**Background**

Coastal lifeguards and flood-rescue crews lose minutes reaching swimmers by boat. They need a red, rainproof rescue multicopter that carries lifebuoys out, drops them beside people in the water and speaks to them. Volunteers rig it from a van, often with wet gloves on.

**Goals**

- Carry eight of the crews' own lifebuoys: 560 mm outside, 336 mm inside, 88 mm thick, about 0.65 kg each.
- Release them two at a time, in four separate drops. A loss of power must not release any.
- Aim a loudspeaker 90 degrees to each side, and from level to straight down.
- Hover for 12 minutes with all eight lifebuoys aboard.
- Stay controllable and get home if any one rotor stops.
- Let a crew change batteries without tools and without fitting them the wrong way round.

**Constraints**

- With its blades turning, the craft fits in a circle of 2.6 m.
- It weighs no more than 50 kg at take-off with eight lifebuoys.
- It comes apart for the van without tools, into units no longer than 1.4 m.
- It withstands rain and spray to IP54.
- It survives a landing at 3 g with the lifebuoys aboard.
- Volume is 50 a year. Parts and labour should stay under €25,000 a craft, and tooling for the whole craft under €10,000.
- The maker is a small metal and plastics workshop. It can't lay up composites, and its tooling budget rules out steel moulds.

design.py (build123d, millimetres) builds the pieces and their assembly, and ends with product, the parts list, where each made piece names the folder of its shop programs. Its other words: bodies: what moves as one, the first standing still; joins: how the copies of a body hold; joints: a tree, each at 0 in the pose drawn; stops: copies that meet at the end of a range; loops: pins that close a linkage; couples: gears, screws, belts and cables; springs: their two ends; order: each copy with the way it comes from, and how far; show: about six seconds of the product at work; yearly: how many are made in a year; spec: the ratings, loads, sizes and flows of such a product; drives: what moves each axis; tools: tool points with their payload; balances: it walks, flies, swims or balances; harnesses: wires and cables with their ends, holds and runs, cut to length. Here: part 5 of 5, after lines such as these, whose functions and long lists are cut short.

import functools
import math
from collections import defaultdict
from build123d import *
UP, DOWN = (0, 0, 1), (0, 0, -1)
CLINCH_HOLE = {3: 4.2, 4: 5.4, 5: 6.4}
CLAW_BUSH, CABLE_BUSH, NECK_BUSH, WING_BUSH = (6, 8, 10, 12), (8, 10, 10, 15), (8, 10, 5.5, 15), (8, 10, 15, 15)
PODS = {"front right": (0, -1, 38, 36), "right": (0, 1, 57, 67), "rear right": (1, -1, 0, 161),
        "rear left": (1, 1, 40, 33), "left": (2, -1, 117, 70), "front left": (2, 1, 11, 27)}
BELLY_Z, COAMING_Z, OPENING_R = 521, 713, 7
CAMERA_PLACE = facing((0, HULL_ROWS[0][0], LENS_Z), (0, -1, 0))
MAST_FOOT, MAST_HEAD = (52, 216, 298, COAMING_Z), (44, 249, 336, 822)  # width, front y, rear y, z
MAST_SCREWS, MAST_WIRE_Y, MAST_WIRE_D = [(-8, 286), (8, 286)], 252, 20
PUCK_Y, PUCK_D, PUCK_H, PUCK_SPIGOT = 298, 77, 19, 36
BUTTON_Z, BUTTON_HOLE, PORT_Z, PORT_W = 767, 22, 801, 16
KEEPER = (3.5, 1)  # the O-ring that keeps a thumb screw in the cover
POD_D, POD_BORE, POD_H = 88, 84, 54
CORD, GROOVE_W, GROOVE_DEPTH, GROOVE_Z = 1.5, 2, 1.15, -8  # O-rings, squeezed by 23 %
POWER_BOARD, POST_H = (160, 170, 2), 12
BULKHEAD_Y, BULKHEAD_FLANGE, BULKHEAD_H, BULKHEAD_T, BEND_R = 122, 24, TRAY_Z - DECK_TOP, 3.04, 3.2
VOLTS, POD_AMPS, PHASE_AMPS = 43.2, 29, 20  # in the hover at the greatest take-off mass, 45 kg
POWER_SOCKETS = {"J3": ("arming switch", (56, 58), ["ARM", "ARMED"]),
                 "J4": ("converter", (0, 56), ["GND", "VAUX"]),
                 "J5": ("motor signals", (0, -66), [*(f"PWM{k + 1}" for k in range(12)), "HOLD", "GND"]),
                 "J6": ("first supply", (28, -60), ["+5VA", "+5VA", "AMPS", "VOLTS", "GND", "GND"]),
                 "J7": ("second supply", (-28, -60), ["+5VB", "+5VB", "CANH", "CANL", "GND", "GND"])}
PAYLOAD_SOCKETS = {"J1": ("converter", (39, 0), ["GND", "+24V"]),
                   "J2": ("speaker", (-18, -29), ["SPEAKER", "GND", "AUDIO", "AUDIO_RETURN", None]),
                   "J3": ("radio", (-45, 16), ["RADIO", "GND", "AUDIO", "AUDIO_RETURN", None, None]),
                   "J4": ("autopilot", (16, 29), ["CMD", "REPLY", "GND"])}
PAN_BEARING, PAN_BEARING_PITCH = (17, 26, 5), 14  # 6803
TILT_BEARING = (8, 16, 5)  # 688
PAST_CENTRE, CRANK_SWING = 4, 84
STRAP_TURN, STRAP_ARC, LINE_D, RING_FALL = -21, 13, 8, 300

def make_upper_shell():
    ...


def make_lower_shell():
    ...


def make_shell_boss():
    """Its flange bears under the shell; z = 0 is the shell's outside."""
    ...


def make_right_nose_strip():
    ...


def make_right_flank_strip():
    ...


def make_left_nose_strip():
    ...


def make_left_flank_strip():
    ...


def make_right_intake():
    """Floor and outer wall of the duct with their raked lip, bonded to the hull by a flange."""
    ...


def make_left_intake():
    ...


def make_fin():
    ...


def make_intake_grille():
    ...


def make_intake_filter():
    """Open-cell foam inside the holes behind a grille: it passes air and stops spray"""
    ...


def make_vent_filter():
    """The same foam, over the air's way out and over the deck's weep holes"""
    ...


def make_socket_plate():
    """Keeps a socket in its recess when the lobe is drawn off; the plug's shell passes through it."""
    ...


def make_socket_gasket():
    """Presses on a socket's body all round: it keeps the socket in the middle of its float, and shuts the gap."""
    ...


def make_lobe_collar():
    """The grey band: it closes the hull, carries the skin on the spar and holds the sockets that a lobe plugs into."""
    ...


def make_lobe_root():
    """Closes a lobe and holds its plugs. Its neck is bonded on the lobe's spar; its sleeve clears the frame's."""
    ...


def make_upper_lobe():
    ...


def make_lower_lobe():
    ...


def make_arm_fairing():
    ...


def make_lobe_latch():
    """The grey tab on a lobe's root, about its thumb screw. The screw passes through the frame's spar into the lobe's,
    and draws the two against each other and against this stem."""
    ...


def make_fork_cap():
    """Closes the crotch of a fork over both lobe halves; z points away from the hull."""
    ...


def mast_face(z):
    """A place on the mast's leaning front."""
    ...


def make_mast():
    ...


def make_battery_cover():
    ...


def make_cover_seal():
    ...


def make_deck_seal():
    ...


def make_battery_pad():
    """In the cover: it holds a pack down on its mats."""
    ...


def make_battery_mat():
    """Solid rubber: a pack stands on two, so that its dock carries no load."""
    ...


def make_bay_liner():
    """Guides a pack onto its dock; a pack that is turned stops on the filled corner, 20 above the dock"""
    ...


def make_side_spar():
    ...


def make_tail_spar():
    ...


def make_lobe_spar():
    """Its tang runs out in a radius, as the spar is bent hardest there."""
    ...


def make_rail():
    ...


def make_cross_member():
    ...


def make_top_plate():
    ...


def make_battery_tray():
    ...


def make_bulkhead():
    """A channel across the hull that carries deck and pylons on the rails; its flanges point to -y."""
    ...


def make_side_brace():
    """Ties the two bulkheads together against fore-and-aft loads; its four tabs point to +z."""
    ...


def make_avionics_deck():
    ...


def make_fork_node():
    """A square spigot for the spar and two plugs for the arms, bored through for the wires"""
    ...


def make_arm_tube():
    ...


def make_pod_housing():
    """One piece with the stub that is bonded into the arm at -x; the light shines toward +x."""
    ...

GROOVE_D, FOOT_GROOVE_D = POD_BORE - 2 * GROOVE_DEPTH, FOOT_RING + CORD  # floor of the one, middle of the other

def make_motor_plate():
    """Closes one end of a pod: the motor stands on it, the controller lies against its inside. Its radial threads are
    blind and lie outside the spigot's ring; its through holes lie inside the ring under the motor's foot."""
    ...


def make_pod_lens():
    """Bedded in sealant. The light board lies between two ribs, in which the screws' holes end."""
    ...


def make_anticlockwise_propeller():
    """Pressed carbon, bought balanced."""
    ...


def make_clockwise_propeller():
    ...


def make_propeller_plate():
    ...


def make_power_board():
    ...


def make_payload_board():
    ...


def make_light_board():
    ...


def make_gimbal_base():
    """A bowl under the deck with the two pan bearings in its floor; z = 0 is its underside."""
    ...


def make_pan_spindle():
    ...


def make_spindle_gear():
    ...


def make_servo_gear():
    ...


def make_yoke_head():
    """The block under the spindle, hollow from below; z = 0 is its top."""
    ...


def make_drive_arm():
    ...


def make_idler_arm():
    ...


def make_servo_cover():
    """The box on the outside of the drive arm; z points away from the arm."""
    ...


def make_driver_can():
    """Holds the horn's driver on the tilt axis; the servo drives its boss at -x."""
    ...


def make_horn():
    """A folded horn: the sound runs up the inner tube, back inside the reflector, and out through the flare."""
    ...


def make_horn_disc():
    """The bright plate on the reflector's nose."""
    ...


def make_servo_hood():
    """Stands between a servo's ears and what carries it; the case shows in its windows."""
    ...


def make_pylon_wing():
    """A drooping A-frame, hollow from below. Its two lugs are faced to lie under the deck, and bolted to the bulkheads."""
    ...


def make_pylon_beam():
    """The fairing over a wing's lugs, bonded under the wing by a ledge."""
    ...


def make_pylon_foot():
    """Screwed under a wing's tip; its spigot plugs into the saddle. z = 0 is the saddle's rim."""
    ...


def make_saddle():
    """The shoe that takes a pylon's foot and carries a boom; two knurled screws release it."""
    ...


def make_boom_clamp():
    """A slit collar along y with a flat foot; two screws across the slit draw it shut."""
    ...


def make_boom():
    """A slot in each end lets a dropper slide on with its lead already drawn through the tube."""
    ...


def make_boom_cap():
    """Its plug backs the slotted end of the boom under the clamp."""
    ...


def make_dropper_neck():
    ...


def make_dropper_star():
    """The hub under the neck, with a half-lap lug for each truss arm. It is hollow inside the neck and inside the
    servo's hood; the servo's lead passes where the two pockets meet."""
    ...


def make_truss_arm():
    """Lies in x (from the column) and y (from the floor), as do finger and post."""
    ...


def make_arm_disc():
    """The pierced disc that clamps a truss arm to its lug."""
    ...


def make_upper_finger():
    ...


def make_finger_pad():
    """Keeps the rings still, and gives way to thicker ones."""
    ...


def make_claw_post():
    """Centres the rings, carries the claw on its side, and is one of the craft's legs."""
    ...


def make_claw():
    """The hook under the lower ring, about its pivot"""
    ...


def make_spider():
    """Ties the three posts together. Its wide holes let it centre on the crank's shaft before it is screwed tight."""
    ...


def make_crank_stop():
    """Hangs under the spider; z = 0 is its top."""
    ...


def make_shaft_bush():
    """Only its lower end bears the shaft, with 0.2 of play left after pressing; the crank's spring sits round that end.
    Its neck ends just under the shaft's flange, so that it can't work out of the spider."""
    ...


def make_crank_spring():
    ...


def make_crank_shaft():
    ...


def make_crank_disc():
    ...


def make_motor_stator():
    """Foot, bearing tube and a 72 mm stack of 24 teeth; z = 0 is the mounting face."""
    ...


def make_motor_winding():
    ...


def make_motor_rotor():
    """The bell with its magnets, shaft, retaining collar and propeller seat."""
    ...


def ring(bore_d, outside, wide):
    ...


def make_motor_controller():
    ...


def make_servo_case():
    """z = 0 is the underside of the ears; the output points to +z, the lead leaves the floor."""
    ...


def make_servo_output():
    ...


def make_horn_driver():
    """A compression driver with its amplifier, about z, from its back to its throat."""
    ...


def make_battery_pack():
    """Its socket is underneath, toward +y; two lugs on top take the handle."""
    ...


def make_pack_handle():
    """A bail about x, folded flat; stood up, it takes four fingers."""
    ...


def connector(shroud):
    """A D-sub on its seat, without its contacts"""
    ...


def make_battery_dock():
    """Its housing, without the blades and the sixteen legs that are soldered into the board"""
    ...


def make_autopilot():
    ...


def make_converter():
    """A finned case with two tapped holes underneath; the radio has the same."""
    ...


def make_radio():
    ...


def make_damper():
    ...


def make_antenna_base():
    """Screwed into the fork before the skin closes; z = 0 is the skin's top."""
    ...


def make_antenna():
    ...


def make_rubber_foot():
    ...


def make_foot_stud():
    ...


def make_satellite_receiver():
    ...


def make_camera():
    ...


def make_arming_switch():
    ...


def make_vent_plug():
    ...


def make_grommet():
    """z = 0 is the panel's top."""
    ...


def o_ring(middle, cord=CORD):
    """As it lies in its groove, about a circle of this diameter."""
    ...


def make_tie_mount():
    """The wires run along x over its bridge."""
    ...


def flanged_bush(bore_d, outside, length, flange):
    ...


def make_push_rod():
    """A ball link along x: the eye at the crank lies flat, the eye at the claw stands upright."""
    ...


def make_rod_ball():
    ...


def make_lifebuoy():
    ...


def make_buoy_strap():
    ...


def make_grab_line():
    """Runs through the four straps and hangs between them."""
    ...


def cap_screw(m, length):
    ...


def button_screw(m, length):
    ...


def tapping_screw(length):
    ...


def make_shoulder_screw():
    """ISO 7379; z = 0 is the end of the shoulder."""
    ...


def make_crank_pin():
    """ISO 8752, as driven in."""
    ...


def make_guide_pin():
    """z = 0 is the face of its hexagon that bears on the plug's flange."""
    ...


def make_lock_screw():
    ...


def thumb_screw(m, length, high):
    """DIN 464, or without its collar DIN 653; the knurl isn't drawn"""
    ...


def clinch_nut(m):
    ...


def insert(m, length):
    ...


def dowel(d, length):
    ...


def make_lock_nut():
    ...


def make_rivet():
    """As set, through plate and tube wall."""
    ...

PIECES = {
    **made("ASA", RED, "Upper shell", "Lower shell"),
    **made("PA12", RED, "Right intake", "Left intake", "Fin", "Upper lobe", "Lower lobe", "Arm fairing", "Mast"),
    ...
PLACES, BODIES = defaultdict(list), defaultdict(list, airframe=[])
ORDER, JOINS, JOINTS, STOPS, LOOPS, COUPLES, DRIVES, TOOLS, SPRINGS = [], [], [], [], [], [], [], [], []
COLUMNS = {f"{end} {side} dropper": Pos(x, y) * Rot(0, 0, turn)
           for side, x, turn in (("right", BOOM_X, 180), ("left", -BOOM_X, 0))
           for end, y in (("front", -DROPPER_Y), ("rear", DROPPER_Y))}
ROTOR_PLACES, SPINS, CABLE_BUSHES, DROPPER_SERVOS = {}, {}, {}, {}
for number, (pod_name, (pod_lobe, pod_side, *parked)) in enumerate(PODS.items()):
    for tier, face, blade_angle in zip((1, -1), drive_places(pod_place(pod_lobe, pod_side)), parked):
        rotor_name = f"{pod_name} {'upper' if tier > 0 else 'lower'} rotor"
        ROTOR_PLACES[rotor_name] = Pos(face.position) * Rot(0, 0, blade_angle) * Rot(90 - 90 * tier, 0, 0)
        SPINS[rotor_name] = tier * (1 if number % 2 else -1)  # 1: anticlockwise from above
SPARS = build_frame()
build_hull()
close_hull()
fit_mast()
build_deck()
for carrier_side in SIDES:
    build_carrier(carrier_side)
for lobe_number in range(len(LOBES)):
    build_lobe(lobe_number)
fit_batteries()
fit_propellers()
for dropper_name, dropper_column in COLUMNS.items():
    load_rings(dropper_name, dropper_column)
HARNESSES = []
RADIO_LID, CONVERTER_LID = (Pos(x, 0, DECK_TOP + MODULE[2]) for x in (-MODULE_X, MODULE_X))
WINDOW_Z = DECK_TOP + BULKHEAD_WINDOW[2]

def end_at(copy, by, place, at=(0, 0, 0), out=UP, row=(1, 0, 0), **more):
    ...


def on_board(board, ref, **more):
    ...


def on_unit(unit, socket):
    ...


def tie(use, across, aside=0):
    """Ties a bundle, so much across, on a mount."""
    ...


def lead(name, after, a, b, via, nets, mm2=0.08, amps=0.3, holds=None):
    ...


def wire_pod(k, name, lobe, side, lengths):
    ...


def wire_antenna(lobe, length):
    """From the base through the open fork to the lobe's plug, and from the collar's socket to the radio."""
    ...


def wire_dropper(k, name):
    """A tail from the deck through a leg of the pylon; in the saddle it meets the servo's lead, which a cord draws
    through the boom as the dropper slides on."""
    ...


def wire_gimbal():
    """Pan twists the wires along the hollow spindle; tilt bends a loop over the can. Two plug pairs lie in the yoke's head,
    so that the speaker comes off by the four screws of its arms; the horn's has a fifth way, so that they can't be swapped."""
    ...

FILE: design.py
def wire_avionics():
    for ref, x, length in (("J5", 0, 190), ("J6", -28, 185), ("J7", 28, 185)):
        use, _, nets = POWER_SOCKETS[ref]
        lead(use, "@power board", on_board("Power", ref), on_unit("Autopilot", use), [length, [x, -10, 595]], nets)
    lead("converter in", "@power board", on_board("Power", "J4"), end_at("Converter-1", "lead", CONVERTER_LID, (0, 31, 0), pitch=3),
         [155, [75, 5, 585]], POWER_SOCKETS["J4"][2], 1, 3)
    lead("converter out", "Payload board-1", on_board("Payload", "J1"),
         end_at("Converter-1", "lead", CONVERTER_LID, (-15, -26, 0), pitch=3), [80], PAYLOAD_SOCKETS["J1"][2], 1, 4.5)
    lead("radio supply", "Payload board-1", on_board("Payload", "J3"), on_unit("Radio", "supply"), [65],
         PAYLOAD_SOCKETS["J3"][2], amps=0.5)
    lead("payload commands", "Payload board-1", on_board("Payload", "J4"), on_unit("Autopilot", "payload"), [68],
         PAYLOAD_SOCKETS["J4"][2], amps=0.01)
    lead("telemetry", "Payload board-1", on_unit("Radio", "data"), on_unit("Autopilot", "radio"), [105],
         ["UPLINK", "DOWNLINK", "STICKS", "GND"], amps=0.01)
    lead("camera", "Camera-1", end_at("Camera-1", "lead", CAMERA_PLACE, (0, 0, -30), DOWN, pitch=1), on_unit("Radio", "camera"),
         [220, "tray", 215, [-45, -BULKHEAD_Y, WINDOW_Z + 15]], ["+5V", "VIDEO", "GND"], amps=0.2, holds={"tray": tie("camera", 2.3)})
    foot = COAMING_Z - 8

    def from_mast(side):
        return [[side * x, y, z] for x, y, z in ((4, MAST_WIRE_Y, foot + 18), (8, MAST_WIRE_Y, foot - 10), (48, 232, 685),
                                                 (60, 210, 650))]

    lead("satellite receiver", "Satellite receiver-1",
         end_at("Satellite receiver-1", "lead", Pos(0, PUCK_Y, MAST_HEAD[3] - 5), out=DOWN, pitch=1), on_unit("Autopilot", "satellite"),
         [275, *from_mast(1), "tray", 190, [48, BULKHEAD_Y, WINDOW_Z]], ["+5V", "TX", "RX", "SCL", "SDA", "PPS", "GND"],
         amps=0.1, holds={"tray": tie("satellite receiver", 3.2)})
    lead("arming switch", "Arming switch-1", end_at("Arming switch-1", "lead", mast_face(BUTTON_Z), (0, 0, -26), DOWN, pitch=3),
         on_board("Power", "J3"), [225, [-4, 275, 740], *from_mast(-1), "tray", 165, [-50, BULKHEAD_Y, WINDOW_Z + 10]],
         POWER_SOCKETS["J3"][2], holds={"tray": tie("arming switch", 2)})


# Free lengths from the power board to the tray, of power and of signal wires.
POD_LEADS = {"front": (110, 130), "rear": (130, 150), "right": (125, 145), "left": (125, 145)}
for number, (pod_name, (pod_lobe, pod_side, *_)) in enumerate(PODS.items(), 1):
    wire_pod(number, pod_name, pod_lobe, pod_side, POD_LEADS[pod_name.split()[0]])
for lobe_number, coax_length in enumerate((335, 315, 180)):
    wire_antenna(lobe_number, coax_length)
for number, dropper_name in enumerate(COLUMNS, 1):
    wire_dropper(number, dropper_name)
wire_gimbal()
wire_avionics()


def copies(piece, shape):
    return [place * shape for place in PLACES[piece]]


def flying(turns, seconds, **moves):
    rotors = {name: spin * 360 * turns for name, spin in SPINS.items()}
    return {"move": {**rotors, **moves}, "seconds": seconds, "steady": True}


def dropping(end):
    names = [name for name in COLUMNS if end in name]
    return {name: CRANK_SWING for name in names}, {name + " rings": RING_FALL for name in names}


if __name__ == "__main__":
    assembly = Compound(children=[
        *copies("Upper shell", make_upper_shell()),  # Upper shell
        *copies("Lower shell", make_lower_shell()),  # Lower shell
        *copies("Right intake", make_right_intake()),  # Right intake
        *copies("Left intake", make_left_intake()),  # Left intake
        *copies("Fin", make_fin()),  # Fin
        *copies("Upper lobe", make_upper_lobe()),  # Upper lobe
        *copies("Lower lobe", make_lower_lobe()),  # Lower lobe
        *copies("Arm fairing", make_arm_fairing()),  # Arm fairing
        *copies("Mast", make_mast()),  # Mast
        *copies("Horn", make_horn()),  # Horn
        *copies("Lobe collar", make_lobe_collar()),  # Lobe collar
        *copies("Lobe latch", make_lobe_latch()),  # Lobe latch
        *copies("Battery cover", make_battery_cover()),  # Battery cover
        *copies("Pylon wing", make_pylon_wing()),  # Pylon wing
        *copies("Pylon beam", make_pylon_beam()),  # Pylon beam
        *copies("Pylon foot", make_pylon_foot()),  # Pylon foot
        *copies("Gimbal base", make_gimbal_base()),  # Gimbal base
        *copies("Fork cap", make_fork_cap()),  # Fork cap
        *copies("Driver can", make_driver_can()),  # Driver can
        *copies("Servo cover", make_servo_cover()),  # Servo cover
        *copies("Servo hood", make_servo_hood()),  # Servo hood
        *copies("Boom cap", make_boom_cap()),  # Boom cap
        *copies("Lobe root", make_lobe_root()),  # Lobe root
        *copies("Bay liner", make_bay_liner()),  # Bay liner
        *copies("Shell boss", make_shell_boss()),  # Shell boss
        *copies("Right nose strip", make_right_nose_strip()),  # Right nose strip
        *copies("Left nose strip", make_left_nose_strip()),  # Left nose strip
        *copies("Right flank strip", make_right_flank_strip()),  # Right flank strip
        *copies("Left flank strip", make_left_flank_strip()),  # Left flank strip
        *copies("Pod lens", make_pod_lens()),  # Pod lens
        *copies("Anticlockwise propeller", make_anticlockwise_propeller()),  # Anticlockwise propeller
        *copies("Clockwise propeller", make_clockwise_propeller()),  # Clockwise propeller
        *copies("Side spar", make_side_spar()),  # Side spar
        *copies("Tail spar", make_tail_spar()),  # Tail spar
        *copies("Lobe spar", make_lobe_spar()),  # Lobe spar
        *copies("Rail", make_rail()),  # Rail
        *copies("Cross member", make_cross_member()),  # Cross member
        *copies("Top plate", make_top_plate()),  # Top plate
        *copies("Battery tray", make_battery_tray()),  # Battery tray
        *copies("Arm tube", make_arm_tube()),  # Arm tube
        *copies("Horn disc", make_horn_disc()),  # Horn disc
        *copies("Fork node", make_fork_node()),  # Fork node
        *copies("Spindle gear", make_spindle_gear()),  # Spindle gear
        *copies("Servo gear", make_servo_gear()),  # Servo gear
        *copies("Bulkhead", make_bulkhead()),  # Bulkhead
        *copies("Side brace", make_side_brace()),  # Side brace
        *copies("Avionics deck", make_avionics_deck()),  # Avionics deck
        *copies("Intake grille", make_intake_grille()),  # Intake grille
        *copies("Pod housing", make_pod_housing()),  # Pod housing
        *copies("Motor plate", make_motor_plate()),  # Motor plate
        *copies("Propeller plate", make_propeller_plate()),  # Propeller plate
        *copies("Pan spindle", make_pan_spindle()),  # Pan spindle
        *copies("Yoke head", make_yoke_head()),  # Yoke head
        *copies("Drive arm", make_drive_arm()),  # Drive arm
        *copies("Idler arm", make_idler_arm()),  # Idler arm
        *copies("Saddle", make_saddle()),  # Saddle
        *copies("Boom clamp", make_boom_clamp()),  # Boom clamp
        *copies("Boom", make_boom()),  # Boom
        *copies("Dropper neck", make_dropper_neck()),  # Dropper neck
        *copies("Dropper star", make_dropper_star()),  # Dropper star
        *copies("Truss arm", make_truss_arm()),  # Truss arm
        *copies("Arm disc", make_arm_disc()),  # Arm disc
        *copies("Upper finger", make_upper_finger()),  # Upper finger
        *copies("Claw post", make_claw_post()),  # Claw post
        *copies("Claw", make_claw()),  # Claw
        *copies("Spider", make_spider()),  # Spider
        *copies("Crank shaft", make_crank_shaft()),  # Crank shaft
        *copies("Crank disc", make_crank_disc()),  # Crank disc
        *copies("Crank stop", make_crank_stop()),  # Crank stop
        *copies("Crank spring", make_crank_spring()),  # Crank spring
        *copies("Shaft bush", make_shaft_bush()),  # Shaft bush
        *copies("Battery mat", make_battery_mat()),  # Battery mat
        *copies("Cover seal", make_cover_seal()),  # Cover seal
        *copies("Deck seal", make_deck_seal()),  # Deck seal
        *copies("Battery pad", make_battery_pad()),  # Battery pad
        *copies("Intake filter", make_intake_filter()),  # Intake filter
        *copies("Vent filter", make_vent_filter()),  # Vent filter
        *copies("Finger pad", make_finger_pad()),  # Finger pad
        *copies("Socket gasket", make_socket_gasket()),  # Socket gasket
        *copies("Socket plate", make_socket_plate()),  # Socket plate
        *copies("Power board", make_power_board()),  # Power board
        *copies("Payload board", make_payload_board()),  # Payload board
        *copies("Light board", make_light_board()),  # Light board
        *copies("Motor stator", make_motor_stator()),  # Motor stator
        *copies("Motor winding", make_motor_winding()),  # Motor winding
        *copies("Motor bearing", ring(8, 19, 6)),  # Motor bearing
        *copies("Motor rotor", make_motor_rotor()),  # Motor rotor
        *copies("Motor controller", make_motor_controller()),  # Motor controller
        *copies("Servo case", make_servo_case()),  # Servo case
        *copies("Servo output", make_servo_output()),  # Servo output
        *copies("Horn driver", make_horn_driver()),  # Horn driver
        *copies("Battery pack", make_battery_pack()),  # Battery pack
        *copies("Pack handle", make_pack_handle()),  # Pack handle
        *copies("Battery dock", make_battery_dock()),  # Battery dock
        *copies("Lobe socket", connector(shroud=False)),  # Lobe socket
        *copies("Lobe plug", connector(shroud=True)),  # Lobe plug
        *copies("Guide pin", make_guide_pin()),  # Guide pin
        *copies("Autopilot", make_autopilot()),  # Autopilot
        *copies("Radio", make_radio()),  # Radio
        *copies("Converter", make_converter()),  # Converter
        *copies("Damper", make_damper()),  # Damper
        *copies("Antenna base", make_antenna_base()),  # Antenna base
        *copies("Antenna", make_antenna()),  # Antenna
        *copies("Satellite receiver", make_satellite_receiver()),  # Satellite receiver
        *copies("Camera", make_camera()),  # Camera
        *copies("Arming switch", make_arming_switch()),  # Arming switch
        *copies("Vent plug", make_vent_plug()),  # Vent plug
        *copies("Grommet", make_grommet()),  # Grommet
        *copies("Tie mount", make_tie_mount()),  # Tie mount
        *copies("Push rod", make_push_rod()),  # Push rod
        *copies("Rod ball", make_rod_ball()),  # Rod ball
        *copies("Claw bush", flanged_bush(*CLAW_BUSH)),  # Claw bush
        *copies("Cable bush", flanged_bush(*CABLE_BUSH)),  # Cable bush
        *copies("Neck bush", flanged_bush(*NECK_BUSH)),  # Neck bush

        *copies("Wing bush", flanged_bush(*WING_BUSH)),  # Wing bush
        *copies("Shoulder screw", make_shoulder_screw()),  # Shoulder screw
        *copies("Crank pin", make_crank_pin()),  # Crank pin
        *copies("Lock screw", make_lock_screw()),  # Lock screw
        *copies("Lobe screw", thumb_screw(5, 35, 4)),  # Lobe screw
        *copies("Cover screw", thumb_screw(4, 16, 9.5)),  # Cover screw
        *copies("Rubber foot", make_rubber_foot()),  # Rubber foot
        *copies("Foot stud", make_foot_stud()),  # Foot stud
        *copies("Lifebuoy", make_lifebuoy()),  # Lifebuoy
        *copies("Buoy strap", make_buoy_strap()),  # Buoy strap
        *copies("Grab line", make_grab_line()),  # Grab line
        *copies("Rivet", make_rivet()),  # Rivet
        *copies("Pan bearing inner", ring(PAN_BEARING[0], 19.9, PAN_BEARING[2])),  # Pan bearing inner
        *copies("Pan bearing outer", ring(20.3, *PAN_BEARING[1:])),  # Pan bearing outer
        *copies("Tilt bearing inner", ring(TILT_BEARING[0], 10.6, TILT_BEARING[2])),  # Tilt bearing inner
        *copies("Tilt bearing outer", ring(11, *TILT_BEARING[1:])),  # Tilt bearing outer
        *copies("Trunnion", dowel(8, 30)),  # Trunnion
        *copies("Lock nut", make_lock_nut()),  # Lock nut
        *copies("Standoff", ring(3, CLINCH_HOLE[3], POST_H)),  # Standoff
        *copies("Spigot O-ring", o_ring(POD_BORE - GROOVE_DEPTH)),  # Spigot O-ring
        *copies("Foot O-ring", o_ring(FOOT_GROOVE_D)),  # Foot O-ring
        *copies("Screw keeper", o_ring(4 + KEEPER[1] - 0.2, KEEPER[1])),  # Screw keeper
        *copies("Tapping screw", tapping_screw(6.5)),  # Tapping screw
        *copies("Horn screw", tapping_screw(9.5)),  # Horn screw
        *copies("Clinch nut M4", clinch_nut(4)),  # Clinch nut M4
        *copies("Clinch nut M5", clinch_nut(5)),  # Clinch nut M5
        *copies("Insert M4", insert(4, 8)),  # Insert M4
        *copies("Cap screw M3x8", cap_screw(3, 8)),  # Cap screw M3x8
        *copies("Cap screw M3x10", cap_screw(3, 10)),  # Cap screw M3x10
        *copies("Cap screw M3x12", cap_screw(3, 12)),  # Cap screw M3x12
        *copies("Cap screw M3x14", cap_screw(3, 14)),  # Cap screw M3x14
        *copies("Cap screw M3x30", cap_screw(3, 30)),  # Cap screw M3x30
        *copies("Cap screw M3x50", cap_screw(3, 50)),  # Cap screw M3x50
        *copies("Cap screw M4x10", cap_screw(4, 10)),  # Cap screw M4x10
        *copies("Cap screw M4x12", cap_screw(4, 12)),  # Cap screw M4x12
        *copies("Cap screw M4x30", cap_screw(4, 30)),  # Cap screw M4x30
        *copies("Cap screw M4x50", cap_screw(4, 50)),  # Cap screw M4x50
        *copies("Cap screw M5x20", cap_screw(5, 20)),  # Cap screw M5x20
        *copies("Button screw M2.5x5", button_screw(2.5, 5)),  # Button screw M2.5x5
        *copies("Button screw M3x4", button_screw(3, 4)),  # Button screw M3x4
        *copies("Button screw M3x5", button_screw(3, 5)),  # Button screw M3x5
        *copies("Button screw M3x6", button_screw(3, 6)),  # Button screw M3x6
        *copies("Button screw M3x8", button_screw(3, 8)),  # Button screw M3x8
        *copies("Button screw M3x10", button_screw(3, 10)),  # Button screw M3x10
        *copies("Button screw M3x16", button_screw(3, 16)),  # Button screw M3x16
        *copies("Button screw M3x20", button_screw(3, 20)),  # Button screw M3x20
        *copies("Button screw M4x8", button_screw(4, 8)),  # Button screw M4x8
        *copies("Button screw M4x10", button_screw(4, 10)),  # Button screw M4x10
        *copies("Button screw M4x20", button_screw(4, 20)),  # Button screw M4x20
        *copies("Button screw M5x10", button_screw(5, 10)),  # Button screw M5x10
    ])

product = {
    "name": "Twelve-rotor rescue drone with lifebuoy droppers",
    "yearly": 50,
    "pieces": PIECES,
    "bodies": dict(BODIES),
    "joins": JOINS,
    "joints": JOINTS,
    "stops": STOPS,
    "loops": LOOPS,
    "couples": COUPLES,
    "springs": SPRINGS,
    "drives": DRIVES,
    "tools": TOOLS,
    "balances": True,  # it flies
    "harnesses": HARNESSES,
    "order": ORDER,
    "show": [
        flying(2, 1, **{"speaker pan": -50, "speaker tilt": 30}),
        flying(5, 1.5, **{"speaker pan": 40, "speaker tilt": 60}),
        flying(7, 1, **dropping("front")[0]),
        flying(9, 1, **dropping("front")[1], **dropping("rear")[0]),
        flying(11, 1, **dropping("rear")[1]),
        flying(13, 1, **{"speaker pan": 0, "speaker tilt": 0}, **dict.fromkeys(COLUMNS, 0)),
    ],
    # Power and run time are those of the hover at 41.8 kg, on four fifths of the packs' 1728 Wh.
    # Pods and battery cover are sealed; the hull takes air through filters, drains, and has lacquered boards.
    "spec": {"grams": 41800, "volts": VOLTS, "watts": 6800, "ip": 54, "run_hours": 0.2},
}
